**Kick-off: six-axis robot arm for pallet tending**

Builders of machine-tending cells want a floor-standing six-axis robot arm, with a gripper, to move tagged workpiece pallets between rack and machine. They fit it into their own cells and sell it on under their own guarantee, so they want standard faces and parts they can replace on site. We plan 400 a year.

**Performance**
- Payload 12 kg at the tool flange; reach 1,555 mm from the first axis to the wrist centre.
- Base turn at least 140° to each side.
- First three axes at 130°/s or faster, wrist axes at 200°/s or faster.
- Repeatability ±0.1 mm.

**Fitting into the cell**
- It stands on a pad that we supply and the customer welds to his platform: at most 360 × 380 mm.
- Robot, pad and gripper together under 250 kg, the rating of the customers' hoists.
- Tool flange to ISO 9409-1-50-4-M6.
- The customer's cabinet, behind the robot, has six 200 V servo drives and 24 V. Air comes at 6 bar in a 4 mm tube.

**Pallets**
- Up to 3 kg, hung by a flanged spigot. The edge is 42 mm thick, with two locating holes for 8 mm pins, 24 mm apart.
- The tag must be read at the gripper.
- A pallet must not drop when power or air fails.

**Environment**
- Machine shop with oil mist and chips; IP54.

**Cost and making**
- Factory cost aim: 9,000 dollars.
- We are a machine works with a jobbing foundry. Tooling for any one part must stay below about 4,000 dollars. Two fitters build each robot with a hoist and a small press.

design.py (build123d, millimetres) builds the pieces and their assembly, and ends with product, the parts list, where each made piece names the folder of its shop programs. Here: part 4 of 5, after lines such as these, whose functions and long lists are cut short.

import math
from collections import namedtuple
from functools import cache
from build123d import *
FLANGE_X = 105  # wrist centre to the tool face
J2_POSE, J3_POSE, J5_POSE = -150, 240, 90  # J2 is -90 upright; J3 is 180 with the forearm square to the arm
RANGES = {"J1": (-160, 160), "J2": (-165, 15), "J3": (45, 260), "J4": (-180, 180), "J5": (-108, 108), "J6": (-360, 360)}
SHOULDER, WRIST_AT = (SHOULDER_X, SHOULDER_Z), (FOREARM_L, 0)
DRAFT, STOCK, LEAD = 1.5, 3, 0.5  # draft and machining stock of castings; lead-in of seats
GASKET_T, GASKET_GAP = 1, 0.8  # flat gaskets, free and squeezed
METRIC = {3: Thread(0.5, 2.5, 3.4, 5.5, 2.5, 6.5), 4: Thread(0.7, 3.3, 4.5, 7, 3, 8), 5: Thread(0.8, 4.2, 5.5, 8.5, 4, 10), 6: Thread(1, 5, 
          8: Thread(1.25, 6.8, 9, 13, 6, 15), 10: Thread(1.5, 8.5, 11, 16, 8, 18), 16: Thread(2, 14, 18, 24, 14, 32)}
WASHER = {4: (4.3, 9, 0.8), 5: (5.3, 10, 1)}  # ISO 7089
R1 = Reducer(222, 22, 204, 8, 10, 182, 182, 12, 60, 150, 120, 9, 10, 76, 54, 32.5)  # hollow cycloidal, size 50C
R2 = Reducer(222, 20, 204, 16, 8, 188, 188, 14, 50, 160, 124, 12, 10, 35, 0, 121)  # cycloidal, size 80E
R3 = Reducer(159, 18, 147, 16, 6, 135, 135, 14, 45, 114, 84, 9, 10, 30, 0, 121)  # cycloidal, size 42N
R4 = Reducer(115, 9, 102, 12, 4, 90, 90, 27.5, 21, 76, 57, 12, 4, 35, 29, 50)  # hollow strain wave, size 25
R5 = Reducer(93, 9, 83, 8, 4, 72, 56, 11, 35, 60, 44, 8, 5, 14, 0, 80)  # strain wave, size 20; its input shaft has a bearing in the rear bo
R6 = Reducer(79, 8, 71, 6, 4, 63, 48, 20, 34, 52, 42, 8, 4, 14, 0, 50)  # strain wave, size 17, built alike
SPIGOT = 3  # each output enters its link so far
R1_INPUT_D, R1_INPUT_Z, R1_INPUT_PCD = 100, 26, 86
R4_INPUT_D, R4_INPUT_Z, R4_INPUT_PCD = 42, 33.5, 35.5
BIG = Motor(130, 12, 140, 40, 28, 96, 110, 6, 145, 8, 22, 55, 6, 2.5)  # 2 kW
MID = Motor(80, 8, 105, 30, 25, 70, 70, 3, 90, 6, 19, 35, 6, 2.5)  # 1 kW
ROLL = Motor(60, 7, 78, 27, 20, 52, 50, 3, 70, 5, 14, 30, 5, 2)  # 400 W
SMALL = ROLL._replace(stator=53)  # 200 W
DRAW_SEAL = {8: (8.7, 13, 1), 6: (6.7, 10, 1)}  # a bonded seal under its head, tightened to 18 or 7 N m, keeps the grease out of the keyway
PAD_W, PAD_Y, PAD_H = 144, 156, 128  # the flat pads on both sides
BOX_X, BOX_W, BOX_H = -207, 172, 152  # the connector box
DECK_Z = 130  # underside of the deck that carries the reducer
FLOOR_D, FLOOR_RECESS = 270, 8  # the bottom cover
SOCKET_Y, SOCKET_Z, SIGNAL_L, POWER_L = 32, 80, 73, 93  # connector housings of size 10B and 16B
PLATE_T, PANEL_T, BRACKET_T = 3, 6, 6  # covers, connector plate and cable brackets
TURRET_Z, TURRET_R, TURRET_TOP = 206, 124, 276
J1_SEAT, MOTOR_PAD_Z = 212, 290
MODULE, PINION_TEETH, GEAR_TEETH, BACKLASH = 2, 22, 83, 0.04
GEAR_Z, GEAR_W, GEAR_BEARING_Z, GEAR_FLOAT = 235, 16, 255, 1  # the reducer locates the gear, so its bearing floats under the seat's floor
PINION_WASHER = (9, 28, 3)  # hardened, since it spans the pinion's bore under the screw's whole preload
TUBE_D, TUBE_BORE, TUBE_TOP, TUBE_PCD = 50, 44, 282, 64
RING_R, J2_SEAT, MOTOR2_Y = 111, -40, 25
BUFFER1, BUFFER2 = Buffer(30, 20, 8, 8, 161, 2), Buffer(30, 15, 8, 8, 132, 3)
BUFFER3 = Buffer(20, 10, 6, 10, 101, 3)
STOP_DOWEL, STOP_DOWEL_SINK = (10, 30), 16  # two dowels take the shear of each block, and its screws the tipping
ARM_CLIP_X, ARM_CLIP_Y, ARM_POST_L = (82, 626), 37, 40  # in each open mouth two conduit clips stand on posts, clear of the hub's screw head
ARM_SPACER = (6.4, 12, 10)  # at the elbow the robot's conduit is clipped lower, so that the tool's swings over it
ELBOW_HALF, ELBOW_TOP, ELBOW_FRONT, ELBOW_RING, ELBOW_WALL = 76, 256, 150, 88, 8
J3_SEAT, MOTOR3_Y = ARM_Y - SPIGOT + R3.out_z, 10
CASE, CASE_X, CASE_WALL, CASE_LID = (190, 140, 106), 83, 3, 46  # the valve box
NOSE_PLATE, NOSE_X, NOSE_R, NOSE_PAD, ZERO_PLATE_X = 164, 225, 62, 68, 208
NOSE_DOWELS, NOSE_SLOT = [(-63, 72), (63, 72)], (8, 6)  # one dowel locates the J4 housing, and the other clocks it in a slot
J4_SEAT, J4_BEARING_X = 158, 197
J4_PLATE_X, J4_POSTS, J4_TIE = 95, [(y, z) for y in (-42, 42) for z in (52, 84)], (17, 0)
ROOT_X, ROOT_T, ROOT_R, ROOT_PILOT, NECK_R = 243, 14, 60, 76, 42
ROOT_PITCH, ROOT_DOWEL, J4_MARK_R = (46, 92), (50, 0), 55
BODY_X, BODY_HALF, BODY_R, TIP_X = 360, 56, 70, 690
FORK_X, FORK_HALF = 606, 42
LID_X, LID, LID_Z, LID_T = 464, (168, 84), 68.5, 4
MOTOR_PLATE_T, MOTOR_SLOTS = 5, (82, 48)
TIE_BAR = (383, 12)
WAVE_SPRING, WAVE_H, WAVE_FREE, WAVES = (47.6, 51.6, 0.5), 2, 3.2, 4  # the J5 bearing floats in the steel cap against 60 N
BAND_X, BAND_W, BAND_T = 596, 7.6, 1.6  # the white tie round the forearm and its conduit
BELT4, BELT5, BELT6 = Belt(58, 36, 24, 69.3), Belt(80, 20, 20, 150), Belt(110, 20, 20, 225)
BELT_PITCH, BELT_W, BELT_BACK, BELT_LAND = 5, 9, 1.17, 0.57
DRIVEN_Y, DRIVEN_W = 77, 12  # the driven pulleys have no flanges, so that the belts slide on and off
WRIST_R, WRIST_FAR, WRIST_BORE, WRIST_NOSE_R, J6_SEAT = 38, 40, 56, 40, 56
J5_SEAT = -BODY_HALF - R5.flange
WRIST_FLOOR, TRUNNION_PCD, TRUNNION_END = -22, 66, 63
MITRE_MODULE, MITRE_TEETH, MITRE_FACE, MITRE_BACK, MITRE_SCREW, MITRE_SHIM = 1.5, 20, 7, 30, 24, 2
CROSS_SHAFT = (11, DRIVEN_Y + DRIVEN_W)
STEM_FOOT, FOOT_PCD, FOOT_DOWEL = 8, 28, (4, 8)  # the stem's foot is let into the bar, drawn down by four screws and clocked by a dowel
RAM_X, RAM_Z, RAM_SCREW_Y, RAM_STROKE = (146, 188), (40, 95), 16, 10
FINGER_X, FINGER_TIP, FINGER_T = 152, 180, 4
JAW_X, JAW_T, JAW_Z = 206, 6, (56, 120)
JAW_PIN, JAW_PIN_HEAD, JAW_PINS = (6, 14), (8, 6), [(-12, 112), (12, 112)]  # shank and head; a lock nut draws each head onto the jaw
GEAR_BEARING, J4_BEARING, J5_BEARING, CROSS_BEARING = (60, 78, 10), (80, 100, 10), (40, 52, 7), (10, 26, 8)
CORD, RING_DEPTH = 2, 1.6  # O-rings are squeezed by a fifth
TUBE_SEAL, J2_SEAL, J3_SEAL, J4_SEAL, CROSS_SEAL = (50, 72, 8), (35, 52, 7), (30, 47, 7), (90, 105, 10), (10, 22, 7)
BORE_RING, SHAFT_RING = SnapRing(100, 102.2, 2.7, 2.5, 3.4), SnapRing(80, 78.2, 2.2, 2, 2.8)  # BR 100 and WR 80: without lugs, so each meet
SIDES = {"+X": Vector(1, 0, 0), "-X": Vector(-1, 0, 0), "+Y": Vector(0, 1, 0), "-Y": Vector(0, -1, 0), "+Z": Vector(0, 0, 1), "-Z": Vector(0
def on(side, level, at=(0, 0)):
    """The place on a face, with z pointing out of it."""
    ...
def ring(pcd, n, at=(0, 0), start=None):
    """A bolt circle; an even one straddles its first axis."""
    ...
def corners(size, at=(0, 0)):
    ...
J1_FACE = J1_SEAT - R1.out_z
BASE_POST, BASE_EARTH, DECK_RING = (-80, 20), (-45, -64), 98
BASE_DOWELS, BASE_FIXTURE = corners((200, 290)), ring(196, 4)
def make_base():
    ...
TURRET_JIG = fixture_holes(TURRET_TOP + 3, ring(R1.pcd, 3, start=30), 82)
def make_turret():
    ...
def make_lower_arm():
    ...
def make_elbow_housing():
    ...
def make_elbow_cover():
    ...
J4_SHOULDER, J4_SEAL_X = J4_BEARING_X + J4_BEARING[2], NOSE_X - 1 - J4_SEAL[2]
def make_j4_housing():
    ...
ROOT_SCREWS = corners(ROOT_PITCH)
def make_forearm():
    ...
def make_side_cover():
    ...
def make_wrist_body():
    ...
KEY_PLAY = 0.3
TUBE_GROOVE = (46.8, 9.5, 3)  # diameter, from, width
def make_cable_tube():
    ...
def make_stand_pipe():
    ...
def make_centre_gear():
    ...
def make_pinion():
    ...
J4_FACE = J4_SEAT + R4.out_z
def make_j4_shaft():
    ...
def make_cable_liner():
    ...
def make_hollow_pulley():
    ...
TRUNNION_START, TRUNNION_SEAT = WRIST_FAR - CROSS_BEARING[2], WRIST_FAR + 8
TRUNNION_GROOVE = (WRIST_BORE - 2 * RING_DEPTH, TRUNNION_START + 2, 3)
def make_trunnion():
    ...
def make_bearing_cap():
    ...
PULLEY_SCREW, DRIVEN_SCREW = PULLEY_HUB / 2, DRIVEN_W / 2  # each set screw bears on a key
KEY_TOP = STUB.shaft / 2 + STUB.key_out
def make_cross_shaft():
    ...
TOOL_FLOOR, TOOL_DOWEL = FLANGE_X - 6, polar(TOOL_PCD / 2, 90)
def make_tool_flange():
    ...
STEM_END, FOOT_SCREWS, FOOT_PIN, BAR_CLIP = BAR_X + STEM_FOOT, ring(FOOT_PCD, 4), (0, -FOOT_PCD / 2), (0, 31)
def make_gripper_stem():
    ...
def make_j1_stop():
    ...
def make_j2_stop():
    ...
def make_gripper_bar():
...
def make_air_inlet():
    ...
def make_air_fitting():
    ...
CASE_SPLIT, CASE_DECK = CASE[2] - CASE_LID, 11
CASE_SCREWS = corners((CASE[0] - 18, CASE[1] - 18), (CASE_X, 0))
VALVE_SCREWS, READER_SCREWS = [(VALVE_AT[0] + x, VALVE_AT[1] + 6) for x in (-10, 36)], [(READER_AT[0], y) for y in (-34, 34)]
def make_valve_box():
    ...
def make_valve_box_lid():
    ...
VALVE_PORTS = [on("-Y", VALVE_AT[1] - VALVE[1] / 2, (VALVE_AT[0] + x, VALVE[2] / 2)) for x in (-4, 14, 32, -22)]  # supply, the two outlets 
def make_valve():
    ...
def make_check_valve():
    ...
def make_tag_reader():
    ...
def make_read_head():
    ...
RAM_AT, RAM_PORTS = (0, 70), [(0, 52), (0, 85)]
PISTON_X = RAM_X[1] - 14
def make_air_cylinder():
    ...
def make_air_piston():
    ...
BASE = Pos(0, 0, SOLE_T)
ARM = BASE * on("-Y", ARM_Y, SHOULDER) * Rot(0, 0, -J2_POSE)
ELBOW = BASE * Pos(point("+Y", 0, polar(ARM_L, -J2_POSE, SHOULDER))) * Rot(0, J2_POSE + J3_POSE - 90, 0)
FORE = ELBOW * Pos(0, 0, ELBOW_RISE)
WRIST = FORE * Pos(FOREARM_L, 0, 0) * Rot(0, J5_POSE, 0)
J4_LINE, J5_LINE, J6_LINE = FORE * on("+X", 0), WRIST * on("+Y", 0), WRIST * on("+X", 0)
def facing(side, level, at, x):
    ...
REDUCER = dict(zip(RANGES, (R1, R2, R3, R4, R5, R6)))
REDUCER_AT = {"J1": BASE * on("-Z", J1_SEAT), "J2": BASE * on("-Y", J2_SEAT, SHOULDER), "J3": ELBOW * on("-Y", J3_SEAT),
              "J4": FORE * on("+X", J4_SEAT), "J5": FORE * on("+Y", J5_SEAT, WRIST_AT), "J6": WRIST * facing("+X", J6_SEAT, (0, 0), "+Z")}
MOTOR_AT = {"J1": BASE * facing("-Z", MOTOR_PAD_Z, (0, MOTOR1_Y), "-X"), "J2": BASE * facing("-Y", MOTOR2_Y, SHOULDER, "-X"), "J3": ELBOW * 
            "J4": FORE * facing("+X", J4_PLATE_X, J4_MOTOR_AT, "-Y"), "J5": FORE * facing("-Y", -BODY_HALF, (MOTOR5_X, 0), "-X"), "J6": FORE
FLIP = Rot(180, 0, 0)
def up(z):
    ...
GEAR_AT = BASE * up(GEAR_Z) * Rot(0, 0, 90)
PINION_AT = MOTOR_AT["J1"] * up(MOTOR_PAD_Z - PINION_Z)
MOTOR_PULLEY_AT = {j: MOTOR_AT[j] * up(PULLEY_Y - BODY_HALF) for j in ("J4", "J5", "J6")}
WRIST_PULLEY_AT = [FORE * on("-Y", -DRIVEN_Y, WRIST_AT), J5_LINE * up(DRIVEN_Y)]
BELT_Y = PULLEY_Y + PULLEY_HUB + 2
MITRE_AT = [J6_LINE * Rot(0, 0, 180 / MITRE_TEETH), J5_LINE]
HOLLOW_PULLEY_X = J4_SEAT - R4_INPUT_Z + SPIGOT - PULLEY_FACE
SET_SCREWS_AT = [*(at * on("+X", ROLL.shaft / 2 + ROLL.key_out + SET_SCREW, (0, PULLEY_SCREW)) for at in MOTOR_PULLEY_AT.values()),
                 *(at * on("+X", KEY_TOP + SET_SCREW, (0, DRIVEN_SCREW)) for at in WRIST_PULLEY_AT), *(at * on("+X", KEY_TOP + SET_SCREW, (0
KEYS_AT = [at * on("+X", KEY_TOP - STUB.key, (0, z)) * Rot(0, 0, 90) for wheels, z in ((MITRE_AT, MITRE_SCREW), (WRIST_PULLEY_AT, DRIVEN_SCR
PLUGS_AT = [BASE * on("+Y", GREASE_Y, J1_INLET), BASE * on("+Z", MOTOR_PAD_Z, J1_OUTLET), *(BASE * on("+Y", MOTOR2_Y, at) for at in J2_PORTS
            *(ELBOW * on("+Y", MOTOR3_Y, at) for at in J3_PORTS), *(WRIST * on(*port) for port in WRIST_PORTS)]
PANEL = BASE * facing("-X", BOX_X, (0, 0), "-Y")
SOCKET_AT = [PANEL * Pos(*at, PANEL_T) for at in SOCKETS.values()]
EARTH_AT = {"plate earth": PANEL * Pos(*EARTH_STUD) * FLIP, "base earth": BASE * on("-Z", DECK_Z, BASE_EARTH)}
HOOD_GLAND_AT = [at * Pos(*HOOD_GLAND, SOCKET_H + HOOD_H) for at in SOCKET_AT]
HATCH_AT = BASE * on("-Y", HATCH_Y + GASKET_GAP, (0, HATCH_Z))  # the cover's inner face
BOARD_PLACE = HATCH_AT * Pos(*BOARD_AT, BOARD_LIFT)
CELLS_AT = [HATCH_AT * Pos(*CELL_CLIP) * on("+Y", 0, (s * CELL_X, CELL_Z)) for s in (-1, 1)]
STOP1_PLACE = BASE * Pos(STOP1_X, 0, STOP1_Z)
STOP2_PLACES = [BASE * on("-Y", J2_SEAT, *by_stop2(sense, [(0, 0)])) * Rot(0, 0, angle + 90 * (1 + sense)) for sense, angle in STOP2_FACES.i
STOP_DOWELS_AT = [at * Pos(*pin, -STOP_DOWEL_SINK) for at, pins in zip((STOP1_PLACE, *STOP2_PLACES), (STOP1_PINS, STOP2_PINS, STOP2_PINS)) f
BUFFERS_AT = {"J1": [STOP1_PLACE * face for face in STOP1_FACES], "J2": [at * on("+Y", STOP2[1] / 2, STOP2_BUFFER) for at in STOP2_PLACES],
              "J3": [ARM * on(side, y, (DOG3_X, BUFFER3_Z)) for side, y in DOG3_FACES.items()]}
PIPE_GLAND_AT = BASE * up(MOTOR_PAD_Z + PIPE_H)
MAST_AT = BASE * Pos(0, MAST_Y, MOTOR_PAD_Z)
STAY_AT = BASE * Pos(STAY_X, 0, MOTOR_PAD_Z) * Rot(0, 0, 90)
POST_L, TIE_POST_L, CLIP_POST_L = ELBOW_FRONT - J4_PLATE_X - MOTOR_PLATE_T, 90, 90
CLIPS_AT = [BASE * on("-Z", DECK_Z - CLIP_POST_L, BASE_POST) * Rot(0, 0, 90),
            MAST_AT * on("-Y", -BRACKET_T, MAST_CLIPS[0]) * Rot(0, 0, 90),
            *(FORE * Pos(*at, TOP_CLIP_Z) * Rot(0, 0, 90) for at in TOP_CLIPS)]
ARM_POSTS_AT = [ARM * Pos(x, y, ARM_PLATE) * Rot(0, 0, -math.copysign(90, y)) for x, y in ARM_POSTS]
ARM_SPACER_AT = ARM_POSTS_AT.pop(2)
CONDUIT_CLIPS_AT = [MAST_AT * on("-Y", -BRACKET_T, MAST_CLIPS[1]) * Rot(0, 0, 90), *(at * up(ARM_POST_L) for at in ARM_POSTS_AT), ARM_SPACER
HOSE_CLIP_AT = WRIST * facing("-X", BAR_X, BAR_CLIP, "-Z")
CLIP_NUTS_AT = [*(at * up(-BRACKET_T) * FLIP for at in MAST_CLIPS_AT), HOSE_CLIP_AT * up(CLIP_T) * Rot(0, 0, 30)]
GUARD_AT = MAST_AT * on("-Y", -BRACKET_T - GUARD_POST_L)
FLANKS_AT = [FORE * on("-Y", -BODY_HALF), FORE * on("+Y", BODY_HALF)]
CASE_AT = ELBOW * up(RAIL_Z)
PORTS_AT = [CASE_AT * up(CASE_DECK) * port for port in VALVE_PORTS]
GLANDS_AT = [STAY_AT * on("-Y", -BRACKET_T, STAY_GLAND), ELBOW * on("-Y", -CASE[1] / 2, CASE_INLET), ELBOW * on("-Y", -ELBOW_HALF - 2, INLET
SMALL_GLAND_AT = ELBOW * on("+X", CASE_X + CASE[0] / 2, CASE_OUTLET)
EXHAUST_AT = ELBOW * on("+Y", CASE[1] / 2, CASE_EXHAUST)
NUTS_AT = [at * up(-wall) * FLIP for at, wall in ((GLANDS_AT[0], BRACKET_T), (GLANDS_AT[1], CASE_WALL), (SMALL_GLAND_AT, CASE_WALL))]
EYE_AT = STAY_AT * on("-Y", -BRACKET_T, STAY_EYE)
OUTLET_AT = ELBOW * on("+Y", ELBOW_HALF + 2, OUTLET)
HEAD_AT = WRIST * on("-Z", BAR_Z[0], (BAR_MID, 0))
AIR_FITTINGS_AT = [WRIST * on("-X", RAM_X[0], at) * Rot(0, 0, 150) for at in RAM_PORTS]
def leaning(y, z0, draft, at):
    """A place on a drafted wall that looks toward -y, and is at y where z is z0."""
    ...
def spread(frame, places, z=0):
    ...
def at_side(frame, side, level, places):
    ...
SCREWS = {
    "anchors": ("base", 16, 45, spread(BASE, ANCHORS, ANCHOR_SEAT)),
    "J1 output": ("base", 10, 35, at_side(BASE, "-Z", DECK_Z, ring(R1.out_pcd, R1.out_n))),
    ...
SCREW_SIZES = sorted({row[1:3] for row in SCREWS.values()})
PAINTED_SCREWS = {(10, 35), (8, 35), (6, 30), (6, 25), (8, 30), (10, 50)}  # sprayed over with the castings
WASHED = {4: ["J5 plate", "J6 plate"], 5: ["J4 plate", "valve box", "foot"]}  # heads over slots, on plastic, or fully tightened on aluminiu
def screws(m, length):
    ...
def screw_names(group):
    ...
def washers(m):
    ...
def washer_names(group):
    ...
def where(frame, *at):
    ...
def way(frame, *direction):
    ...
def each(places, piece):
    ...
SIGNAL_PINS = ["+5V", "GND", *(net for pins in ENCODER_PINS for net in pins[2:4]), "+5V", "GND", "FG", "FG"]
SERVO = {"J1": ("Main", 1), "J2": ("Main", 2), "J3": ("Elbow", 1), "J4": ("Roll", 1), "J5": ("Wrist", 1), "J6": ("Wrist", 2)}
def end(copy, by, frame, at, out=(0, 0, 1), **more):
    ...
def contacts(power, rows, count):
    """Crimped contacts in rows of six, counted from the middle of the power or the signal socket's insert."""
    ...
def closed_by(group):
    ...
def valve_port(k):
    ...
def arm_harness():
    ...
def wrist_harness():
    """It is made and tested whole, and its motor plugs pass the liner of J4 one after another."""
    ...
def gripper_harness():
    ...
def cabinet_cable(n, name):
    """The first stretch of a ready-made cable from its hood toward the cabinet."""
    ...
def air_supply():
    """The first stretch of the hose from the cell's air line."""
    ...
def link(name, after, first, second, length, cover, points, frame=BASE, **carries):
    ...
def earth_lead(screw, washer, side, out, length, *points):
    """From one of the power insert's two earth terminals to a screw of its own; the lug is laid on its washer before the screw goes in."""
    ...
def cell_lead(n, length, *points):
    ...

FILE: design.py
def harnesses():
    colours = ["red", "black", *["blue", "violet"] * 6, "red", "black", "white", "white"]
    cores = [[net, str(pin), str(pin), colour, 0.3 if net in SIGNAL_PINS[:2] else 0.01] for pin, (net, colour) in enumerate(zip(SIGNAL_PINS, colours), 1)]
    return [
        arm_harness(), wrist_harness(), gripper_harness(),
        link("Encoder link", closed_by("base clip"), {"board": "Encoder board-1", "ref": "J7"}, contacts(False, [1, 2, 3], len(SIGNAL_PINS)), 350, None, [(30, 80, 100), (-15, 42, 100), (-60, 70, 98), (-110, 48, 100)],
             cables=[{"kind": "18x0.14 screened cable, twisted pairs and drain", "d": 7.3, "from": "a", "to": "b", "cores": cores}]),
        link("Exhaust hose", "Silencer-1", valve_port(3), end("Exhaust union-1", "fitting", EXHAUST_AT, (0, 0, -UNION_L), (0, 0, -1)), 100, None, [(92, 0, 33), (112, 8, 47)], CASE_AT,
             cables=[{"kind": "PU hose", "d": 4, "from": "a", "to": "b"}]),
        earth_lead("plate earth", 1, -1, (0, -1, 0), 85, (-182, -20, 52), (-198, 0, 68)), earth_lead("base earth", 2, 1, (-0.8, -0.6, 0), 230, (-82, -44, 112), (-98, -52, 66), (-122, -40, 104), (-160, -34, 114)),
        cell_lead(1, 95, (-30, 128, 40), (10, 118, 50)), cell_lead(2, 75, (0, 130, 40), (26, 120, 46)),
        cabinet_cable(1, "Signal cable"), cabinet_cable(2, "Power cable"), air_supply(),
    ]


if __name__ == "__main__":
    large_motors, wrist_motors = [MOTOR_AT["J1"], MOTOR_AT["J2"]], [MOTOR_AT["J5"], MOTOR_AT["J6"]]
    cross_bearings = [J5_LINE * up(TRUNNION_START), J5_LINE * up(TRUNNION_END - CROSS_BEARING[2])]
    driver_plugs = spread(J4_LINE, ROOT_SCREWS, BODY_X + 11) + spread(J4_LINE, ROOT_SCREWS, FORK_X - 2)
    assembly = Compound(children=[
        Location() * make_sole_plate(),  # Sole plate-1
        BASE * make_base(),  # Base-1
        BASE * up(FLOOR_RECESS - PLATE_T) * make_bottom_cover(),  # Bottom cover-1
        PANEL * make_connector_plate(),  # Connector plate-1
        SOCKET_AT[0] * make_bulkhead_socket(SIGNAL_L),  # Bulkhead socket-1
        SOCKET_AT[0] * up(SOCKET_H) * make_hood(SIGNAL_L),  # Hood-1
        SOCKET_AT[1] * make_bulkhead_socket(POWER_L),  # Power socket-1
        SOCKET_AT[1] * up(SOCKET_H) * make_hood(POWER_L),  # Power hood-1
        *each(EARTH_AT.values(), make_earth_washer()),  # Earth washer
        *each(HOOD_GLAND_AT, make_cable_gland(25)),  # Hood gland
        PANEL * Pos(*AIR_INLET, PANEL_T) * make_air_inlet(),  # Air inlet-1
        HATCH_AT * up(-PLATE_T) * make_battery_cover(),  # Battery cover-1
        HATCH_AT * up(GASKET_GAP - GASKET_T) * make_battery_gasket(),  # Battery gasket-1
        BOARD_PLACE * make_encoder_board(),  # Encoder board-1
        *each(spread(HATCH_AT, corners(BOARD_SCREWS, BOARD_AT)), make_standoff(3, BOARD_LIFT, PLATE_T)),  # Board standoff
        HATCH_AT * Pos(*CELL_CLIP) * make_cell_clip(),  # Cell clip-1
        *each(CELLS_AT, make_cell()),  # Encoder cell
        leaning(-PAD_Y, 10, DRAFT, (-4, 70)) * make_rating_plate(),  # Rating plate-1
        leaning(-BOX_W / 2, -STOCK, 1.1, (-164, 90)) * make_serial_plate(),  # Serial plate-1
        STOP1_PLACE * make_j1_stop(),  # J1 stop-1
        *each(BUFFERS_AT["J1"], make_buffer(BUFFER1)),  # Buffer
        *each(STOP_DOWELS_AT, make_dowel(*STOP_DOWEL)),  # Stop dowel
        BASE * up(DECK_Z) * make_cable_tube(),  # Cable tube-1
        *each([BASE * on("-Z", DECK_Z - 4), BASE * up(TUBE_TOP)], make_tube_grommet()),  # Tube grommet
        BASE * up(J1_FACE - RING_DEPTH / 2) * make_o_ring(DECK_RING),  # Deck O-ring-1
        *each(spread(BASE, BASE_FIXTURE, J1_FACE + SPIGOT) + spread(BASE, TURRET_JIG[0].places, TURRET_TOP) + driver_plugs, make_set_screw(10, 10)),  # Sealing plug
        BASE * up(DECK_Z + TUBE_GROOVE[1] + TUBE_GROOVE[2] / 2) * make_o_ring(TUBE_GROOVE[0]),  # Tube O-ring-1
        BASE * on("-Z", DECK_Z, BASE_POST) * make_standoff(6, CLIP_POST_L, 10),  # Clip post-1
        *each(CLIPS_AT, make_p_clip(SMALL_CLIP_D)),  # Harness clip
        *each(CONDUIT_CLIPS_AT, make_p_clip(CLIP_D)),  # Conduit clip
        *each(CLIP_NUTS_AT, make_nut(6, 10, 5.2)),  # Clip nut
        REDUCER_AT["J1"] * make_reducer_case(R1),  # J1 reducer case-1
        REDUCER_AT["J1"] * make_reducer_output(R1),  # J1 reducer output-1
        REDUCER_AT["J1"] * Rot(0, 0, 90) * make_hollow_input(R1, R1_INPUT_D, R1_INPUT_Z, 12, R1_INPUT_PCD, 5),  # J1 reducer input-1
        REDUCER_AT["J1"] * up(RING_Z) * make_o_ring(R1.pilot - RING_SINK),  # J1 O-ring-1
        GEAR_AT * make_centre_gear(),  # Centre gear-1
        BASE * up(GEAR_BEARING_Z) * make_inner_ring(*GEAR_BEARING),  # Gear bearing inner-1
        BASE * up(GEAR_BEARING_Z) * make_outer_ring(*GEAR_BEARING),  # Gear bearing outer-1
        BASE * on("-Z", GEAR_BEARING_Z + GEAR_BEARING[2] + TUBE_SEAL[2] + 2) * make_lip_seal(*TUBE_SEAL),  # Tube seal-1
        BASE * make_turret(),  # Turret-1
        *each(large_motors, make_motor_stator(BIG)),  # Main motor stator
        *each(large_motors, make_motor_rotor(BIG)),  # Main motor rotor
        *each(large_motors, make_motor_brake(BIG)),  # Main motor brake
        *each(large_motors, make_motor_encoder(BIG)),  # Main motor encoder
        PINION_AT * FLIP * make_pinion(),  # Pinion-1
        PINION_AT * make_ring(*PINION_WASHER),  # Pinion washer-1
        MOTOR_AT["J1"] * up(BIG.pilot_h + RING_DEPTH / 2) * make_o_ring(BIG.pilot - 2 * CORD),  # Motor O-ring-1
        *each(PLUGS_AT, make_ring(10.2, 14, 1)),  # Sealing ring
        *each([at * up(1) for at in PLUGS_AT], make_grease_plug()),  # Grease plug
        BASE * up(MOTOR_PAD_Z) * make_stand_pipe(),  # Stand pipe-1
        PIPE_GLAND_AT * make_cable_gland(32, SMALL_CLIP_D),  # Pipe gland-1
        MAST_AT * make_harness_mast(),  # Harness mast-1
        *each(spread(GUARD_AT, GUARD_POSTS, -GUARD_POST_L), make_standoff(5, GUARD_POST_L, BRACKET_T)),  # Guard post
        GUARD_AT * make_loom_guard(),  # Loom guard-1
        STAY_AT * make_conduit_stay(),  # Conduit stay-1
        EYE_AT * make_conduit_grommet(),  # Conduit grommet-1
        *each(GLANDS_AT, make_conduit_gland(CLIP_D, 15)),  # Conduit gland
        *each(NUTS_AT, make_nut(32, 41, 6)),  # Conduit nut
        REDUCER_AT["J2"] * make_reducer_case(R2),  # J2 reducer case-1
        REDUCER_AT["J2"] * Rot(0, 0, -J2_POSE) * make_reducer_output(R2),  # J2 reducer output-1
        REDUCER_AT["J2"] * Rot(0, 0, 180) * make_input_gear(R2, BIG, MOTOR2_Y - J2_SEAT),  # J2 reducer input-1
        MOTOR_AT["J2"] * up(draw_bolt_seat(BIG)) * make_ring(*DRAW_SEAL[BIG.m]),  # J2 seal washer-1
        REDUCER_AT["J2"] * up(RING_Z) * make_o_ring(R2.pilot - RING_SINK),  # J2 O-ring-1
        BASE * on("-Y", 6 + J2_SEAL[2], SHOULDER) * make_lip_seal(*J2_SEAL),  # J2 seal-1
        *each(STOP2_PLACES, make_j2_stop()),  # J2 stop
        *each(BUFFERS_AT["J2"], make_buffer(BUFFER2)),  # J2 buffer
        ARM * make_lower_arm(),  # Lower arm-1
        *each(BUFFERS_AT["J3"], make_buffer(BUFFER3)),  # J3 buffer
        *each(ARM_POSTS_AT, make_standoff(6, ARM_POST_L, 10)),  # Arm post
        ARM_SPACER_AT * make_ring(*ARM_SPACER),  # Arm spacer-1
        REDUCER_AT["J3"] * make_reducer_case(R3),  # J3 reducer case-1
        REDUCER_AT["J3"] * Rot(0, 0, J3_POSE - 90) * make_reducer_output(R3),  # J3 reducer output-1
        REDUCER_AT["J3"] * Rot(0, 0, 90) * make_input_gear(R3, MID, MOTOR3_Y - J3_SEAT),  # J3 reducer input-1
        MOTOR_AT["J3"] * up(draw_bolt_seat(MID)) * make_ring(*DRAW_SEAL[MID.m]),  # J3 seal washer-1
        REDUCER_AT["J3"] * up(RING_Z) * make_o_ring(R3.pilot - RING_SINK),  # J3 O-ring-1
        ELBOW * on("-Y", J3_SEAL[2] - 7) * make_lip_seal(*J3_SEAL),  # J3 seal-1
        ELBOW * make_elbow_housing(),  # Elbow housing-1
        ELBOW * make_elbow_cover(),  # Elbow cover-1

        ELBOW * on("-Y", -ELBOW_HALF, (130, 103)) * make_elbow_plate(),  # Elbow plate-1
        MOTOR_AT["J3"] * make_motor_stator(MID),  # Elbow motor stator-1
        MOTOR_AT["J3"] * make_motor_rotor(MID),  # Elbow motor rotor-1
        MOTOR_AT["J3"] * make_motor_brake(MID),  # Elbow motor brake-1
        MOTOR_AT["J3"] * make_motor_encoder(MID),  # Elbow motor encoder-1
        SMALL_GLAND_AT * make_conduit_gland(SMALL_CLIP_D, 10),  # Small conduit gland-1
        OUTLET_AT * make_cable_gland(20, 9.5),  # Cable gland-1
        FORE * make_j4_housing(),  # J4 housing-1
        FORE * Pos(NOSE_PLATE, -NOSE_PAD) * Rot(0, 0, DRAFT) * on("-Y", 0, (ZERO_PLATE_X - NOSE_PLATE, 0)) * make_zero_plate(),  # Zero plate-1
        *each(spread(J4_LINE, NOSE_DOWELS, ELBOW_FRONT - 8) + spread(J4_LINE, [ROOT_DOWEL], ROOT_X - 8), make_dowel(6, 16)),  # Dowel
        REDUCER_AT["J4"] * make_reducer_case(R4),  # J4 reducer case-1
        REDUCER_AT["J4"] * make_reducer_output(R4),  # J4 reducer output-1
        REDUCER_AT["J4"] * make_hollow_input(R4, R4_INPUT_D, R4_INPUT_Z, 5.6, R4_INPUT_PCD, 3),  # J4 reducer input-1
        J4_LINE * up(HOLLOW_PULLEY_X) * make_hollow_pulley(),  # Hollow pulley-1
        *each(at_side(FORE, "-X", ELBOW_FRONT, J4_POSTS), make_standoff(5, POST_L, 8)),  # Motor post
        FORE * on("-X", J4_PLATE_X, J4_TIE) * Rot(0, 0, 30) * make_standoff(5, TIE_POST_L, MOTOR_PLATE_T),  # Tie post-1
        J4_LINE * up(J4_PLATE_X) * make_j4_motor_plate(),  # J4 motor plate-1
        MOTOR_AT["J4"] * make_motor_stator(ROLL),  # Roll motor stator-1
        MOTOR_AT["J4"] * make_motor_rotor(ROLL),  # Roll motor rotor-1
        MOTOR_AT["J4"] * make_motor_brake(ROLL),  # Roll motor brake-1
        MOTOR_AT["J4"] * make_motor_encoder(ROLL),  # Roll motor encoder-1
        MOTOR_PULLEY_AT["J4"] * make_pulley(BELT4.driver, ROLL),  # Roll motor pulley-1
        J4_LINE * up(J4_PLATE_X + BELT_Y - BODY_HALF) * Rot(0, 0, 90) * make_belt(BELT4),  # J4 belt-1
        J4_LINE * up(J4_BEARING_X) * make_inner_ring(*J4_BEARING),  # J4 bearing inner-1
        J4_LINE * up(J4_BEARING_X) * make_outer_ring(*J4_BEARING),  # J4 bearing outer-1
        J4_LINE * up(J4_SHOULDER) * make_snap_ring(BORE_RING),  # Bore circlip-1
        J4_LINE * up(J4_BEARING_X - SHAFT_RING.t) * make_snap_ring(SHAFT_RING),  # Shaft circlip-1
        J4_LINE * up(J4_FACE) * make_j4_shim(),  # J4 shim-1
        J4_LINE * up(NOSE_X - 1) * FLIP * make_lip_seal(*J4_SEAL),  # J4 seal-1
        J4_LINE * make_j4_shaft(),  # J4 shaft-1
        J4_LINE * make_cable_liner(),  # Cable liner-1
        FORE * make_forearm(),  # Forearm-1
        *each(FLANKS_AT, make_side_gasket()),  # Side gasket
        *each([at * up(GASKET_GAP) for at in FLANKS_AT], make_side_cover()),  # Side cover
        *each([FORE * on("+Z", LID_Z), FORE * on("-Z", -LID_Z)], make_forearm_lid()),  # Forearm lid
        J4_LINE * up(BAND_X) * make_forearm_tie(),  # Forearm tie-1
        FORE * on("+Y", 60, TIE_BAR) * make_spring_pin(8, 1.5, 120),  # Tie bar-1
        *each(wrist_motors, make_wrist_motor_plate()),  # Wrist motor plate
        *each(wrist_motors, make_motor_stator(SMALL)),  # Wrist motor stator
        *each(wrist_motors, make_motor_rotor(SMALL)),  # Wrist motor rotor
        *each(wrist_motors, make_motor_brake(SMALL)),  # Wrist motor brake
        *each(wrist_motors, make_motor_encoder(SMALL)),  # Wrist motor encoder
        *each([MOTOR_PULLEY_AT["J5"], MOTOR_PULLEY_AT["J6"]], make_pulley(BELT5.driver, SMALL)),  # Wrist motor pulley
        *each(WRIST_PULLEY_AT, make_driven_pulley(BELT5.driven)),  # Wrist pulley
        FORE * facing("-Y", -BELT_Y, WRIST_AT, "-X") * make_belt(BELT5),  # J5 belt-1
        FORE * facing("+Y", BELT_Y, WRIST_AT, "-X") * make_belt(BELT6),  # J6 belt-1
        REDUCER_AT["J5"] * make_reducer_case(R5),  # J5 reducer case-1
        REDUCER_AT["J5"] * make_reducer_output(R5),  # J5 reducer output-1
        REDUCER_AT["J5"] * make_input_shaft(R5, *(J5_SEAT + DRIVEN_Y + z for z in (0, DRIVEN_SCREW, DRIVEN_W))),  # J5 reducer input-1
        FORE * on("+Y", 0, WRIST_AT) * make_bearing_cap(),  # Bearing cap-1
        J5_LINE * up(BODY_HALF) * make_inner_ring(*J5_BEARING),  # J5 bearing inner-1
        J5_LINE * up(BODY_HALF) * make_outer_ring(*J5_BEARING),  # J5 bearing outer-1
        J5_LINE * up(TRUNNION_END) * make_wave_spring(),  # Wave spring-1
        WRIST * make_wrist_body(),  # Wrist body-1
        J5_LINE * make_trunnion(),  # Trunnion-1
        J5_LINE * up(TRUNNION_GROOVE[1] + TRUNNION_GROOVE[2] / 2) * make_o_ring(TRUNNION_GROOVE[0]),  # Trunnion O-ring-1
        J5_LINE * up(TRUNNION_SEAT) * FLIP * make_lip_seal(*CROSS_SEAL),  # Cross seal-1
        J5_LINE * make_cross_shaft(),  # Cross shaft-1
        *each(KEYS_AT, make_key()),  # Key
        *each(cross_bearings, make_inner_ring(*CROSS_BEARING)),  # Cross bearing inner
        *each(cross_bearings, make_outer_ring(*CROSS_BEARING)),  # Cross bearing outer
        *each([at * up(MITRE_BACK) for at in MITRE_AT], make_ring(10.1, 14, MITRE_SHIM)),  # Mitre shim
        J5_LINE * up(TRUNNION_END) * make_ring(10.1, 14, DRIVEN_Y - TRUNNION_END),  # Pulley spacer-1
        *each(MITRE_AT, make_mitre_gear()),  # Mitre gear
        *each(SET_SCREWS_AT, make_set_screw(4, SET_SCREW)),  # Set screw
        REDUCER_AT["J6"] * make_reducer_case(R6),  # J6 reducer case-1
        REDUCER_AT["J6"] * make_reducer_output(R6),  # J6 reducer output-1
        MITRE_AT[0] * up(J6_SEAT) * make_input_shaft(R6, *(J6_SEAT - x for x in (MITRE_BACK + MITRE_SHIM, MITRE_SCREW, CROSS_SHAFT[0]))),  # J6 reducer input-1
        REDUCER_AT["J6"] * up(RING_Z) * make_o_ring(R6.pilot - RING_SINK),  # J6 O-ring-1
        J6_LINE * make_tool_flange(),  # Tool flange-1
        J6_LINE * Pos(*TOOL_DOWEL, FLANGE_X - 8) * make_dowel(6, 12),  # Tool dowel-1
        CASE_AT * make_valve_box(),  # Valve box-1
        CASE_AT * make_valve_box_lid(),  # Valve box lid-1
        CASE_AT * up(CASE_DECK) * make_valve(),  # Valve-1
        PORTS_AT[0] * make_check_valve(),  # Check valve-1
        EXHAUST_AT * make_exhaust_union(),  # Exhaust union-1
        EXHAUST_AT * up(-CASE_WALL) * FLIP * make_nut(12, 15, 2.5),  # Exhaust nut-1
        EXHAUST_AT * up(UNION_H) * make_silencer(),  # Silencer-1
        CASE_AT * up(CASE_DECK) * make_tag_reader(),  # Tag reader-1
        J6_LINE * make_gripper_stem(),  # Gripper stem-1
        WRIST * make_gripper_bar(),  # Gripper bar-1
        J6_LINE * Pos(*FOOT_PIN, STEM_END - FOOT_DOWEL[1] / 2) * make_dowel(*FOOT_DOWEL),  # Foot dowel-1
        HOSE_CLIP_AT * make_p_clip(HOSE_CLIP_D),  # Hose clip-1
        HEAD_AT * make_read_head(),  # Read head-1
        WRIST * make_air_cylinder(),  # Air cylinder-1
        WRIST * make_air_piston(),  # Air piston-1
        *each(AIR_FITTINGS_AT, make_air_fitting()),  # Air fitting
        WRIST * Pos(FINGER_X, 0, RAM_Z[1]) * Rot(0, 0, 90) * make_gripper_finger(),  # Gripper finger-1
        J6_LINE * up(JAW_X) * make_gripper_jaw(),  # Gripper jaw-1
        *each(at_side(WRIST, "-X", JAW_X, JAW_PINS), make_jaw_pin()),  # Jaw pin
        *each(spread(J6_LINE, JAW_PINS, JAW_X + JAW_T), make_lock_nut()),  # Jaw pin nut
        *washers(4),  # Washer M4
        *washers(5),  # Washer M5
        *screws(3, 8),  # Screw M3x8
        *screws(3, 12),  # Screw M3x12
        *screws(4, 10),  # Screw M4x10
        *screws(4, 12),  # Screw M4x12
        *screws(4, 16),  # Screw M4x16
        *screws(4, 20),  # Screw M4x20
        *screws(4, 30),  # Screw M4x30
        *screws(5, 6),  # Screw M5x6
        *screws(5, 12),  # Screw M5x12
        *screws(5, 14),  # Screw M5x14
        *screws(5, 16),  # Screw M5x16
        *screws(5, 50),  # Screw M5x50
        *screws(5, 70),  # Screw M5x70
        *screws(6, 12),  # Screw M6x12
        *screws(6, 16),  # Screw M6x16
        *screws(6, 20),  # Screw M6x20
        *screws(6, 25),  # Screw M6x25
        *screws(6, 30),  # Screw M6x30
        *screws(6, 60),  # Screw M6x60
        *screws(8, 20),  # Screw M8x20
        *screws(8, 25),  # Screw M8x25
        *screws(8, 30),  # Screw M8x30
        *screws(8, 35),  # Screw M8x35
        *screws(8, 60),  # Screw M8x60
        *screws(10, 35),  # Screw M10x35
        *screws(10, 40),  # Screw M10x40
        *screws(10, 50),  # Screw M10x50
        *screws(16, 45),  # Screw M16x45
    ])

    # ------------------------------------------------------------ pieces
    BLUE, BLACK = "#0f4fb0 paint", "#1b1b1d paint"
    A356, ALU, SHEET, C45, GEAR_STEEL = "aluminium A356", "aluminium 6061-T6", "mild steel S235", "steel C45", "alloy steel 42CrMo4"
    made = {
        "Base": ("cast iron", BLUE), "Turret": ("ductile iron", BLUE), "Lower arm": ("ductile iron", BLUE),
        **{name: (A356, BLUE) for name in ("Elbow housing", "Elbow cover", "J4 housing", "Forearm", "Side cover", "Wrist body")},
        **{name: (SHEET, BLUE) for name in ("Sole plate", "Bottom cover", "Connector plate", "Battery cover", "Harness mast", "Conduit stay", "Loom guard")},
        **{name: (C45, BLUE) for name in ("J1 stop", "J2 stop", "J4 shaft")},
        **{name: ("rubber NBR", "black rubber") for name in ("Battery gasket", "Side gasket")},
        **{name: (SHEET, "zinc steel") for name in ("J4 motor plate", "Wrist motor plate")},
        **{name: (SHEET, "blackened steel") for name in ("Gripper finger", "Gripper jaw")},
        **{name: (C45, "blackened steel") for name in ("Cable tube", "Trunnion", "Bearing cap", "Cross shaft", "Tool flange")},
        **{name: (ALU, "aluminium") for name in ("Hollow pulley", "Gripper bar", "Rating plate", "Serial plate", "Elbow plate", "Zero plate")},
        "Centre gear": (GEAR_STEEL, "steel"), "Pinion": (GEAR_STEEL, "steel"), "Stand pipe": (ALU, BLACK), "Gripper stem": (C45, "nickel"),
        "Forearm lid": (ALU, BLUE), "Cable liner": ("acetal (POM)", "white plastic"), "Encoder board": ("FR4", "green"), "J4 shim": ("stainless steel 304", "stainless steel"),
    }
    pieces = {name: {"folder": name.lower().replace(" ", "_"), "material": material, "finish": finish} for name, (material, finish) in made.items()}

    def buy(name, sold_as, material, finish, grams, threads=(), **more):
        pieces[name] = {"bought": sold_as, "material": material, "finish": finish, "grams": grams, **({"threads": threads} if threads else {}), **more}

    def threads(d, z0, z1, places=((0, 0),), male=False, pitch=0, frame=Location()):
        return [{"male": male, "d": d, "pitch": pitch or METRIC[d].pitch, "from": where(frame, *at, z0), "to": where(frame, *at, z1)} for at in places]

    for m, length in SCREW_SIZES:
        pieces[f"Screw M{m}x{length}"] = {"bought": f"ISO4762 M{m}x{length}", "finish": BLUE if (m, length) in PAINTED_SCREWS else "blackened steel"}
    pieces |= {"Set screw": {"bought": "ISO4026 M4x6"}, "Sealing plug": {"bought": "ISO4026 M10x10"}, "Clip nut": {"bought": "ISO4032 M6"}, "Dowel": {"bought": "ISO2338 6x16"}, "Tool dowel": {"bought": "ISO2338 6x12"}}
    pieces |= {"Foot dowel": {"bought": "ISO2338 {}x{}".format(*FOOT_DOWEL)}, "Jaw pin nut": {"bought": "ISO7040 M6"}}
    pieces |= {f"Washer M{m}": {"bought": f"ISO7089 M{m}"} for m in WASHER}

    # Grams of case, output and input.
    for joint, sold_as, finish, grams, input_threads in (
        ("J1", "cycloidal reducer, hollow, size 50C, 32.5 to 1, 490 N m, with main bearings and seal", "grey steel", (6200, 7000, 1400), threads(5, -R1_INPUT_Z, 11.5 - R1_INPUT_Z, ring(R1_INPUT_PCD, 6))),
        ("J2", "cycloidal reducer, size 80E, 121 to 1, 784 N m, with main bearings and seal", BLUE, (4700, 7800, 600), ()),
        ("J3", "cycloidal reducer, size 42N, 121 to 1, 412 N m, with main bearings and seal", BLUE, (2300, 3600, 400), ()),
        ("J4", "strain wave reducer with hollow shaft, size 25, 50 to 1, 39 N m, with crossed roller bearing", "grey steel", (1428, 420, 200), threads(3, -R4_INPUT_Z, 5 - R4_INPUT_Z, ring(R4_INPUT_PCD, 6))),
        ("J5", "strain wave reducer, sealed shaft unit 20, 80 to 1, 34 N m, with crossed roller bearing and two input bearings", "blackened steel", (740, 345, 65), ()),
        ("J6", "strain wave reducer, sealed shaft unit 17, 50 to 1, 16 N m, with crossed roller bearing and two input bearings", "blackened steel", (440, 235, 80), ()),
    ):
        r = REDUCER[joint]
        buy(f"{joint} reducer case", sold_as, "alloy steel", finish, grams[0])
        buy(f"{joint} reducer output", sold_as, "bearing steel", "bright steel", grams[1], threads(r.out_m, r.out_z, r.out_z - 2 * r.out_m, ring(r.out_pcd, r.out_n)))
        buy(f"{joint} reducer input", sold_as, "alloy steel", "bright steel", grams[2], input_threads)

    # Grams of stator, rotor, brake and encoder.
    for name, motor, rating, grams in (("Main", BIG, "2 kW 7.7 N m 7.5 A, brake 16 N m", (5600, 2300, 1600, 300)), ("Elbow", MID, "1 kW 3.2 N m 4.8 A, brake 5 N m", (2200, 800, 650, 150)),
                                       ("Roll", ROLL, "400 W 1.27 N m 2.6 A, brake 1.3 N m", (950, 330, 350, 70)), ("Wrist", SMALL, "200 W 0.64 N m 1.6 A, brake 1.3 N m", (660, 220, 350, 70))):
        sold_as = f"AC servo motor {motor.square} flange, 200 V {rating}, with shaft seal, 24 V spring brake and 17-bit absolute encoder"
        buy(f"{name} motor stator", sold_as, "steel", BLACK, grams[0])
        buy(f"{name} motor rotor", sold_as, "steel", "bright steel", grams[1], threads(motor.m, motor.shaft_l, motor.shaft_l - 2.5 * motor.m))
        buy(f"{name} motor brake", sold_as, "steel", "#2c2c30 paint", grams[2])
        buy(f"{name} motor encoder", sold_as, "PBT-GF30", "black plastic", grams[3])

    for name, sold_as, grams in (("Gear", "ball bearing 6812, 60 x 78 x 10", 104), ("J4", "ball bearing 6816 C4, 80 x 100 x 10", 150), ("J5", "sealed ball bearing 6808-2RS, 40 x 52 x 7", 32), ("Cross", "sealed ball bearing 6000-2RS, 10 x 26 x 8", 20)):
        for part, share in (("inner", 0.3), ("outer", 0.7)):
            buy(f"{name} bearing {part}", sold_as, "bearing steel", "ground steel", round(share * grams))
    for name, size in (("Tube", TUBE_SEAL), ("J2", J2_SEAL), ("J3", J3_SEAL), ("J4", J4_SEAL), ("Cross", CROSS_SEAL)):
        buy(f"{name} seal", "rotary shaft seal {} x {} x {}, type A, nbr".format(*size), "rubber", "black rubber", round(size[1] * size[2] / 20))
    for name, d in (("Tube", TUBE_D), ("Deck", DECK_RING + 2 * CORD), ("Motor", BIG.pilot), ("J1", R1.pilot), ("J2", R2.pilot), ("J3", R3.pilot), ("J6", R6.pilot), ("Trunnion", WRIST_BORE)):
        buy(f"{name} O-ring", f"O-ring {d - 2 * CORD} x {CORD}, NBR", "rubber NBR", "black rubber", round(d / 80, 1))
    for joint, belt in (("J4", BELT4), ("J5", BELT5), ("J6", BELT6)):
        buy(f"{joint} belt", f"timing belt round-tooth 5 mm, {BELT_W} wide, endless, {belt.teeth * BELT_PITCH} long, {belt.teeth} teeth", "rubber", "black rubber", round(belt.teeth / 6), flexible=True)
    for name, teeth in (("Roll motor", BELT4.driver), ("Wrist motor", BELT5.driver)):
        buy(f"{name} pulley", f"timing pulley HTD 5M, {teeth} teeth, {BELT_W} mm belt, bore 14, keyway", "aluminium 6061", "aluminium", 1.8 * teeth, threads(4, 9.3, 15, [(0, PULLEY_SCREW)], frame=on("+X", 0)))
    buy("Wrist pulley", f"timing pulley HTD 5M without hub or flanges, {BELT5.driven} teeth, {DRIVEN_W} wide, bore 10, keyway", "steel", "blackened steel", 50,
        threads(4, KEY_TOP + KEY_PLAY, 13, [(0, DRIVEN_SCREW)], frame=on("+X", 0)))
    for name, m, length, stud in (("Board standoff", 3, BOARD_LIFT, PLATE_T), ("Clip post", 6, CLIP_POST_L, 10), ("Motor post", 5, POST_L, 8), ("Tie post", 5, TIE_POST_L, MOTOR_PLATE_T),
                                  ("Arm post", 6, ARM_POST_L, 10), ("Guard post", 5, GUARD_POST_L, BRACKET_T)):
        buy(name, f"hexagon standoff M{m} x {length}, male and female, steel", "steel", "zinc steel", round(m * m * length / 60), threads(m, 0, -stud, male=True) + threads(m, length, length - 2.4 * m))
    m32, m25, m20 = (threads(m, 0, -length, male=True, pitch=1.5) for m, length in ((32, 12), (25, 8), (20, 8)))
    buy("Mitre gear", "mitre bevel gear, module 1.5, 20 teeth, bore 10, keyway, hardened", "alloy steel", "blackened steel", 55, threads(4, KEY_TOP + KEY_PLAY, 12, [(0, MITRE_SCREW)], frame=on("+X", 0)))
    buy("Mitre shim", "shim ring 10 x 14 x 2", "steel", "bright steel", 1)
    buy("Pulley spacer", "spacer sleeve 10 x 14 x 14", "steel", "bright steel", 8)
    buy("Arm spacer", "spacer sleeve {} x {} x {}".format(*ARM_SPACER), "steel", "zinc steel", 6)
    buy("Key", "parallel key DIN6885 A 3 x 3 x 10, steel C45", C45, "bright steel", 0.66)
    buy("Stop dowel", "hardened dowel pin {} m6 x {}, steel, ISO 8734".format(*STOP_DOWEL), "hardened steel, 60 HRC", "ground steel", 18.5)
    buy("Earth washer", "serrated lock washer DIN 6798 A 5.3", "spring steel", "zinc steel", 0.3)
    buy("Pinion washer", "hardened washer {} x {} x {}, 45 HRC".format(*PINION_WASHER), "hardened steel", "blackened steel", 13)
    for joint, m, grams in (("J2", BIG.m, 0.5), ("J3", MID.m, 0.3)):
        buy(f"{joint} seal washer", "bonded seal washer {} x {} x {}, steel ring with NBR lip".format(*DRAW_SEAL[m]), "steel", "zinc steel", grams)
    buy("Grease plug", "screw plug DIN908 M10x1, steel, hexagon socket 5", "steel", "zinc steel", 7, threads(10, 0, -8, male=True, pitch=1))
    for name, b, grams in (("Buffer", BUFFER1, 30), ("J2 buffer", BUFFER2, 26), ("J3 buffer", BUFFER3, 9)):
        buy(name, f"polyurethane stop buffer {b.d} x {b.h}, 90 Shore A, stud M{b.m}", "rubber", "#b9a04a rubber", grams, threads(b.m, 0, -b.stud, male=True))
    buy("Conduit clip", f"cushioned loop clamp, {CLIP_D} mm, for an M6 screw", "steel", "zinc steel", 20)
    buy("Harness clip", f"cushioned loop clamp, {SMALL_CLIP_D} mm, for an M6 screw", "steel", "zinc steel", 16)
    buy("Hose clip", f"cushioned loop clamp, {HOSE_CLIP_D} mm, for an M6 screw", "steel", "zinc steel", 9)
    buy("Tube grommet", "barbed rubber tube-end grommet for a 44 mm bore, open", "rubber NBR", "black rubber", 6)
    buy("Conduit grommet", "rubber grommet for a 32.5 mm hole, 26 mm inside, 6 mm panel", "rubber NBR", "black rubber", 10)
    buy("Sealing ring", "flat sealing ring DIN 7603 10 x 14 x 1, copper, for M10", "copper", "copper", 0.6)
    for name, kind, r, grams in (("Bore", "BR", BORE_RING, 20), ("Shaft", "WR", SHAFT_RING, 11)):
        buy(f"{name} circlip", f"{name.lower()} circlip, snap ring {kind} {r.seat} x {r.t}, groove {r.groove} x {r.slot}", "spring steel", "blackened steel", grams, flexible=True)
    buy("Wave spring", "wave spring washer for bearing 6808, {1} x {0} x {2}, free height {3}, 60 N".format(*WAVE_SPRING, WAVE_FREE), "spring steel", "bright steel", 1.2, flexible=True)
    buy("Jaw pin", "hardened locating pin, tapered head {} x {}, threaded shank M{} x {}".format(*JAW_PIN_HEAD, *JAW_PIN), "hardened steel", "ground steel", 5, threads(JAW_PIN[0], -4, -JAW_PIN[1], male=True))
    buy("Forearm tie", f"cable tie {BAND_W} x 700, nylon, 540 N", "PA6", "white plastic", 9, flexible=True)
    buy("Tie bar", "slotted spring pin ISO 8752 8 x 120, heavy duty, 42.76 kN", "spring steel", "blackened steel", 28)
    buy("Cell clip", "twin clip 14.5 mm, nylon", "PA6", "white plastic", 5)
    buy("Encoder cell", "lithium thionyl chloride primary cell ER14505 3.6 V with leads", "steel", "#2a78c8 plastic", 19)
    for socket, hood, insert, grams in (("Bulkhead socket", "Hood", "10B, 42 contacts 10 A 250 V", 190), ("Power socket", "Power hood", "16B, modular, 9 contacts 40 A and 29 contacts 10 A 250 V, leading earth", 250)):
        sold_as = f"heavy-duty connector size {insert}, bulkhead housing and latched hood"
        buy(socket, sold_as, "aluminium", "#8d9094 paint", grams)
        buy(hood, sold_as, "aluminium", "#8d9094 paint", grams + 40, threads(25, HOOD_H, HOOD_H - 12, [HOOD_GLAND], pitch=1.5))
    buy("Hood gland", "brass cable gland M25 x 1.5, for 9 to 17 mm", "brass", "nickel", 55, m25)
    buy("Cable gland", "cable gland M20 x 1.5, for 7 to 13 mm", "PA6", "black plastic", 10, m20)
    buy("Pipe gland", "cable gland M32 x 1.5, for 18 to 25 mm", "PA6", "black plastic", 30, threads(32, 0, -8, male=True, pitch=1.5))
    buy("Conduit gland", "straight conduit gland M32 x 1.5 with cable seal, for 26 mm corrugated conduit", "PA6", "black plastic", 30, m32)
    buy("Small conduit gland", "straight conduit gland M32 x 1.5 with cable seal, for 21 mm corrugated conduit", "PA6", "black plastic", 30, m32)
    buy("Conduit nut", "hex lock nut M32x1.5, polyamide", "PA6", "black plastic", 5, threads(32, 0, 6, pitch=1.5))
    buy("Air inlet", "push-in bulkhead union M12 x 1, 4 mm tube, 10 bar", "brass", "nickel", 22, threads(12, 0, -18, male=True, pitch=1))
    buy("Air fitting", "swivel push-in air elbow M5, for 4 mm tube, 10 bar", "brass", "brass", 5, threads(5, 0, -4, male=True))
    buy("Valve box", "ABS enclosure 190 x 140 x 106, IP65, with brass inserts", "ABS", "#d6cfc4 plastic", 340,
        threads(4, CASE_DECK, CASE_DECK - 9.5, VALVE_SCREWS + READER_SCREWS) + threads(4, CASE_SPLIT, CASE_SPLIT - 12, CASE_SCREWS))
    buy("Valve box lid", "lid with gasket for ABS enclosure 190 x 140", "ABS", "#d6cfc4 plastic", 180)
    buy("Valve", "pneumatic solenoid valve 5/2, spring return, 24 V DC 2.5 W, on a sub-base with push-in fittings and one common exhaust port", "aluminium", "aluminium", 150, threads(5, 0, -6, frame=VALVE_PORTS[0]))
    buy("Check valve", "non-return check valve M5, push-in for 4 mm tube, 10 bar", "brass", "nickel", 7, threads(5, 0, -4, male=True))
    buy("Exhaust union", "push-in bulkhead connector M12 x 1, 4 mm tube to female M5, with sealing face, 10 bar", "brass", "nickel", 22, threads(12, 0, -UNION_L, male=True, pitch=1) + threads(5, UNION_H, UNION_H - 6))
    buy("Exhaust nut", "hex lock nut M12x1, 15 across flats, 2.5 high", "brass", "nickel", 1.7, threads(12, 0, 2.5, pitch=1))
    buy("Silencer", "pneumatic exhaust silencer M5, sintered bronze, 10 bar", "brass", "brass", 4, threads(5, 0, -4, male=True))
    buy("Tag reader", "RFID reader module 24 V 3 W, RS-485", "PC", "dark grey plastic", 110)
    buy("Read head", "RFID read head 28 mm, stud M8, with lead", "PBT-GF30", "black plastic", 35, threads(8, 0, -11, male=True))
    buy("Air cylinder", "guided compact air cylinder, bore 25, stroke 10, plate on two 8 mm guide rods, double-acting, with a 100 N spring that retracts it", "aluminium", "#8e90a4 paint", 220,
        threads(5, RAM_X[0], RAM_X[0] + 6, RAM_PORTS, frame=on("+X", 0)))
    buy("Air piston", pieces["Air cylinder"]["bought"], "steel", "grey steel", 110, threads(5, JAW_X, JAW_X - 7, JAW_SCREWS, frame=on("+X", 0)))

    # ------------------------------------------------------------ bodies and joints
    def copies(*names):
        """A bare name is its first copy; (name, 2, 3) gives those copies."""
        return [f"{name}-{n}" for item in names for name, *numbers in [(item, 1) if isinstance(item, str) else item] for n in numbers]

    def servo(joint, parts=("stator", "brake", "encoder")):
        name, n = SERVO[joint]
        return [(f"{name} motor {part}", n) for part in parts]

    def rotor(joint):
        return servo(joint, ["rotor"])[0]

    bodies = {
        "base": copies("Base", "J1 reducer output"),
        "turret": copies("Turret", "J1 reducer case", "J1 O-ring", "Gear bearing outer", "Tube seal", *servo("J1"), *servo("J2"), "J2 reducer case", "J2 O-ring", "J2 seal",
                         ("J2 stop", 1, 2), ("J2 buffer", 1, 2), ("Stop dowel", 3, 4, 5, 6), ("Grease plug", 2, 3, 4), ("Sealing ring", 2, 3, 4), ("Sealing plug", 5, 6, 7), "Motor O-ring",
                         "Stand pipe", "Pipe gland", "Harness mast", "Conduit stay", "Conduit grommet", "Conduit gland", "Conduit nut", ("Harness clip", 2), "Conduit clip", ("Clip nut", 1, 2),
                         ("Guard post", 1, 2), "Loom guard"),
        "J1 gear": copies("J1 reducer input", "Centre gear", "Gear bearing inner"),
        "J1 rotor": copies(rotor("J1"), "Pinion", "Pinion washer"),
        "J2 rotor": copies(rotor("J2"), "J2 reducer input", "J2 seal washer"),
        "arm": copies("Lower arm", "J2 reducer output", "J3 reducer output", ("J3 buffer", 1, 2), ("Arm post", 1, 2, 3), "Arm spacer", ("Conduit clip", 2, 3, 4, 5)),
        "elbow": copies("Elbow housing", "Elbow cover", "Elbow plate", "J3 reducer case", "J3 O-ring", "J3 seal", *servo("J3"), ("Grease plug", 5, 6), ("Sealing ring", 5, 6), "Cable gland", "J4 housing", ("Dowel", 1, 2),
                        "J4 reducer case", "J4 bearing outer", "Bore circlip", "J4 seal", "Zero plate", ("Motor post", 1, 2, 3, 4), "Tie post", "J4 motor plate", *servo("J4"), "J4 belt",
                        "Valve box", "Valve box lid", "Valve", "Check valve", "Exhaust union", "Exhaust nut", "Silencer", "Tag reader", "Small conduit gland", ("Conduit gland", 2, 3), ("Conduit nut", 2, 3)),
        "J3 rotor": copies(rotor("J3"), "J3 reducer input", "J3 seal washer"),
        "J4 input": copies("J4 reducer input", "Hollow pulley"),
        "J4 rotor": copies(rotor("J4"), "Roll motor pulley", "Set screw"),

        "forearm": copies("Forearm", "J4 reducer output", "J4 shaft", "J4 bearing inner", "Cable liner", ("Side cover", 1, 2), ("Side gasket", 1, 2), ("Forearm lid", 1, 2), "Tie bar", ("Harness clip", 3, 4),
                          ("Dowel", 3), ("Sealing plug", *range(8, 16)), ("Wrist motor plate", 1, 2), *servo("J5"), *servo("J6"), "J5 belt", "J6 belt", "J5 reducer case", "Bearing cap", "J5 bearing outer",
                          "Wave spring", "Shaft circlip", "J4 shim", "Forearm tie"),
        "J5 input": copies("J5 reducer input", ("Key", 3), "Wrist pulley", ("Set screw", 4)),
        "J5 rotor": copies(rotor("J5"), "Wrist motor pulley", ("Set screw", 2)),
        "wrist": copies("Wrist body", "J5 reducer output", "Trunnion", "J5 bearing inner", ("Cross bearing outer", 1, 2), "J6 reducer case", ("Grease plug", 7, 8), ("Sealing ring", 7, 8),
                        "Trunnion O-ring", "J6 O-ring", "Cross seal"),
        "J6 input": copies("J6 reducer input", "Key", "Mitre gear", "Mitre shim", ("Set screw", 6)),
        "cross shaft": copies("Cross shaft", ("Key", 2, 4), ("Cross bearing inner", 1, 2), ("Mitre shim", 2), "Pulley spacer", ("Mitre gear", 2), ("Wrist pulley", 2), ("Set screw", 5, 7)),
        "J6 rotor": copies(rotor("J6"), ("Wrist motor pulley", 2), ("Set screw", 3)),
        "flange": copies("Tool flange", "J6 reducer output", "Tool dowel", "Hose clip", ("Clip nut", 3), "Gripper stem", "Gripper bar", "Foot dowel", "Read head", "Air cylinder", ("Air fitting", 1, 2), "Gripper finger"),
        "jaw": copies("Air piston", "Gripper jaw", ("Jaw pin", 1, 2), ("Jaw pin nut", 1, 2)),
    }
    for group, row in SCREWS.items():
        bodies[row[0]] += screw_names(group) + (washer_names(group) if group in WASHED.get(row[1], ()) else [])

    POSE = {"J2": J2_POSE, "J3": J3_POSE, "J5": J5_POSE}

    def hinge(name, parent, child, frame):
        limits = {"range": [end - POSE.get(name, 0) for end in RANGES[name]]} if name in RANGES else {}
        return {"name": name, "type": "hinge", "on": parent, "moves": child, "at": where(frame), "axis": way(frame), **limits}

    joints = [
        hinge("J1", "base", "turret", BASE * up(J1_SEAT)), hinge("J2", "turret", "arm", REDUCER_AT["J2"] * FLIP), hinge("J3", "arm", "elbow", REDUCER_AT["J3"] * FLIP),
        hinge("J4", "elbow", "forearm", REDUCER_AT["J4"]), hinge("J5", "forearm", "wrist", J5_LINE), hinge("J6", "wrist", "flange", REDUCER_AT["J6"]),
        {"name": "grip", "type": "slide", "on": "flange", "moves": "jaw", "at": where(J6_LINE, *RAM_AT, PISTON_X), "axis": way(J6_LINE * FLIP), "range": [0, RAM_STROKE]},
        hinge("J1 gear", "turret", "J1 gear", GEAR_AT), hinge("J4 input", "elbow", "J4 input", REDUCER_AT["J4"]), hinge("J5 input", "forearm", "J5 input", REDUCER_AT["J5"]),
        hinge("J6 input", "wrist", "J6 input", REDUCER_AT["J6"]), hinge("cross shaft", "wrist", "cross shaft", J5_LINE * up(WRIST_FAR)),
        *(hinge(f"{j} rotor", parent, f"{j} rotor", MOTOR_AT[j] * (Location() if j in ("J4", "J6") else FLIP)) for j, parent in zip(RANGES, ("turret", "turret", "elbow", "elbow", "forearm", "forearm"))),
    ]
    couples = [
        *({"follows": follower, "drive": j, "ratio": sense * REDUCER[j].ratio, "between": copies(f"{j} reducer input", f"{j} reducer output"), "unit": True}
          for j, follower, sense in (("J1", "J1 gear", -1), ("J2", "J2 rotor", 1), ("J3", "J3 rotor", -1), ("J4", "J4 input", -1), ("J5", "J5 input", -1), ("J6", "J6 input", -1))),
        {"follows": "J1 rotor", "drive": "J1 gear", "ratio": -GEAR_TEETH / PINION_TEETH, "between": copies("Pinion", "Centre gear")},
        {"follows": "J4 rotor", "drive": "J4 input", "between": copies("Roll motor pulley", "Hollow pulley"), "belt": "J4 belt-1"},
        {"follows": "J5 rotor", "drive": "J5 input", "between": copies("Wrist motor pulley", "Wrist pulley"), "belt": "J5 belt-1"},
        {"follows": "cross shaft", "drive": "J6 input", "ratio": -1, "between": copies(("Mitre gear", 2, 1))},
        {"follows": "J6 rotor", "drive": "cross shaft", "between": copies(("Wrist motor pulley", 2), ("Wrist pulley", 2)), "belt": "J6 belt-1"},
    ]
    # Rated and peak N m, the lesser of what the motor gives through its gearing and what the reducer bears, and degrees a second.
    RATINGS = {"J1": (490, 1225, 148), "J2": (745, 1960, 148), "J3": (305, 920, 148), "J4": (39, 98, 360), "J5": (34, 74, 225), "J6": (16, 34, 360)}
    drives = [{"joint": j, "by": copies(*servo(j, ("stator", "rotor"))), "rated": rated, "peak": peak, "speed": speed, "brake": True, **({"with": "J5"} if j == "J6" else {})}
              for j, (rated, peak, speed) in RATINGS.items()]
    drives.append({"joint": "grip", "by": copies("Air cylinder", "Air piston"), "rated": 200, "peak": 240, "speed": 100})  # at 5 and 6 bar

    joins = [[*copies(a, b), "press"] for a, b in (
        ("Tube seal", "Turret"), ("J2 seal", "Turret"), ("J3 seal", "Elbow housing"), ("J4 seal", "J4 housing"), ("Cross seal", "Trunnion"), ("Stand pipe", "Turret"),
        ("Gear bearing inner", "Centre gear"), ("J4 bearing outer", "J4 housing"), ("J4 bearing inner", "J4 shaft"), ("J5 bearing inner", "Trunnion"),
        *((("Cross bearing inner", n), "Cross shaft") for n in (1, 2)), *((("Tube grommet", n), "Cable tube") for n in (1, 2)), ("Tie bar", "Forearm"))]
    # The m6 pins are drawn at the size of their H7 holes
    pins = {"Base": ("Stop dowel", 1, 2), "Turret": ("Stop dowel", 3, 4, 5, 6), "Elbow housing": ("Dowel", 1, 2), "J4 shaft": ("Dowel", 3), "Tool flange": "Tool dowel", "Gripper stem": "Foot dowel"}
    joins += [[pin, *copies(host), "press"] for host, names in pins.items() for pin in copies(names)]
    joins += [[*copies(name, host), "glue"] for name, host in (("Rating plate", "Base"), ("Serial plate", "Base"), ("Elbow plate", "Elbow housing"), ("Zero plate", "J4 housing"))]
    joins += [[*copies("Forearm tie", ("Side cover", n)), "tie"] for n in (1, 2)]
    joins += [[*copies(("Encoder cell", n), "Cell clip"), "clamp"] for n in (1, 2)]

    # ------------------------------------------------------------ order of assembly
    def put(names, side=None, travel=60):
        direction = way(side) if isinstance(side, Location) else side and list(SIDES[side])
        return {"put": [names] if names[0] == "@" else copies(*names), **({"from": direction, "travel": travel} if direction else {})}

    def fasten(group, clear=5):
        _, _, length, places = SCREWS[group]
        return {"put": screw_names(group), "from": way(places[0]), "travel": length + clear}

    def on_washers(group):
        return [{**fasten(group), "put": washer_names(group)}, fasten(group)]

    def plugs(side, *numbers, travel=30):
        return [put([(name, *numbers)], side, travel) for name in ("Sealing ring", "Grease plug")]

    def one_by_one(step):
        return [{**step, "put": [name]} for name in step["put"]]

    def bench(name, *steps):
        return {"group": name, "steps": list(steps)}

    def reducer(joint):
        return [f"{joint} reducer {part}" for part in ("case", "output", "input")]

    def motor(joint):
        return [*servo(joint), rotor(joint)]

    def cycloidal_drive(joint):
        """The input gear comes loose with its reducer, is bolted to the motor's shaft, and goes in on it."""
        *unit, gear = reducer(joint)
        return [bench(f"{joint} reducer", put(unit), put([f"{joint} O-ring"], "+Y")),
                bench(f"{joint} motor", put(motor(joint)), put([gear], "-Y"), put([f"{joint} seal washer"], "-Y"), fasten(f"{joint} input", 20))]

    def bearing(name, n=1):
        return [(f"{name} bearing {part}", n) for part in ("inner", "outer")]
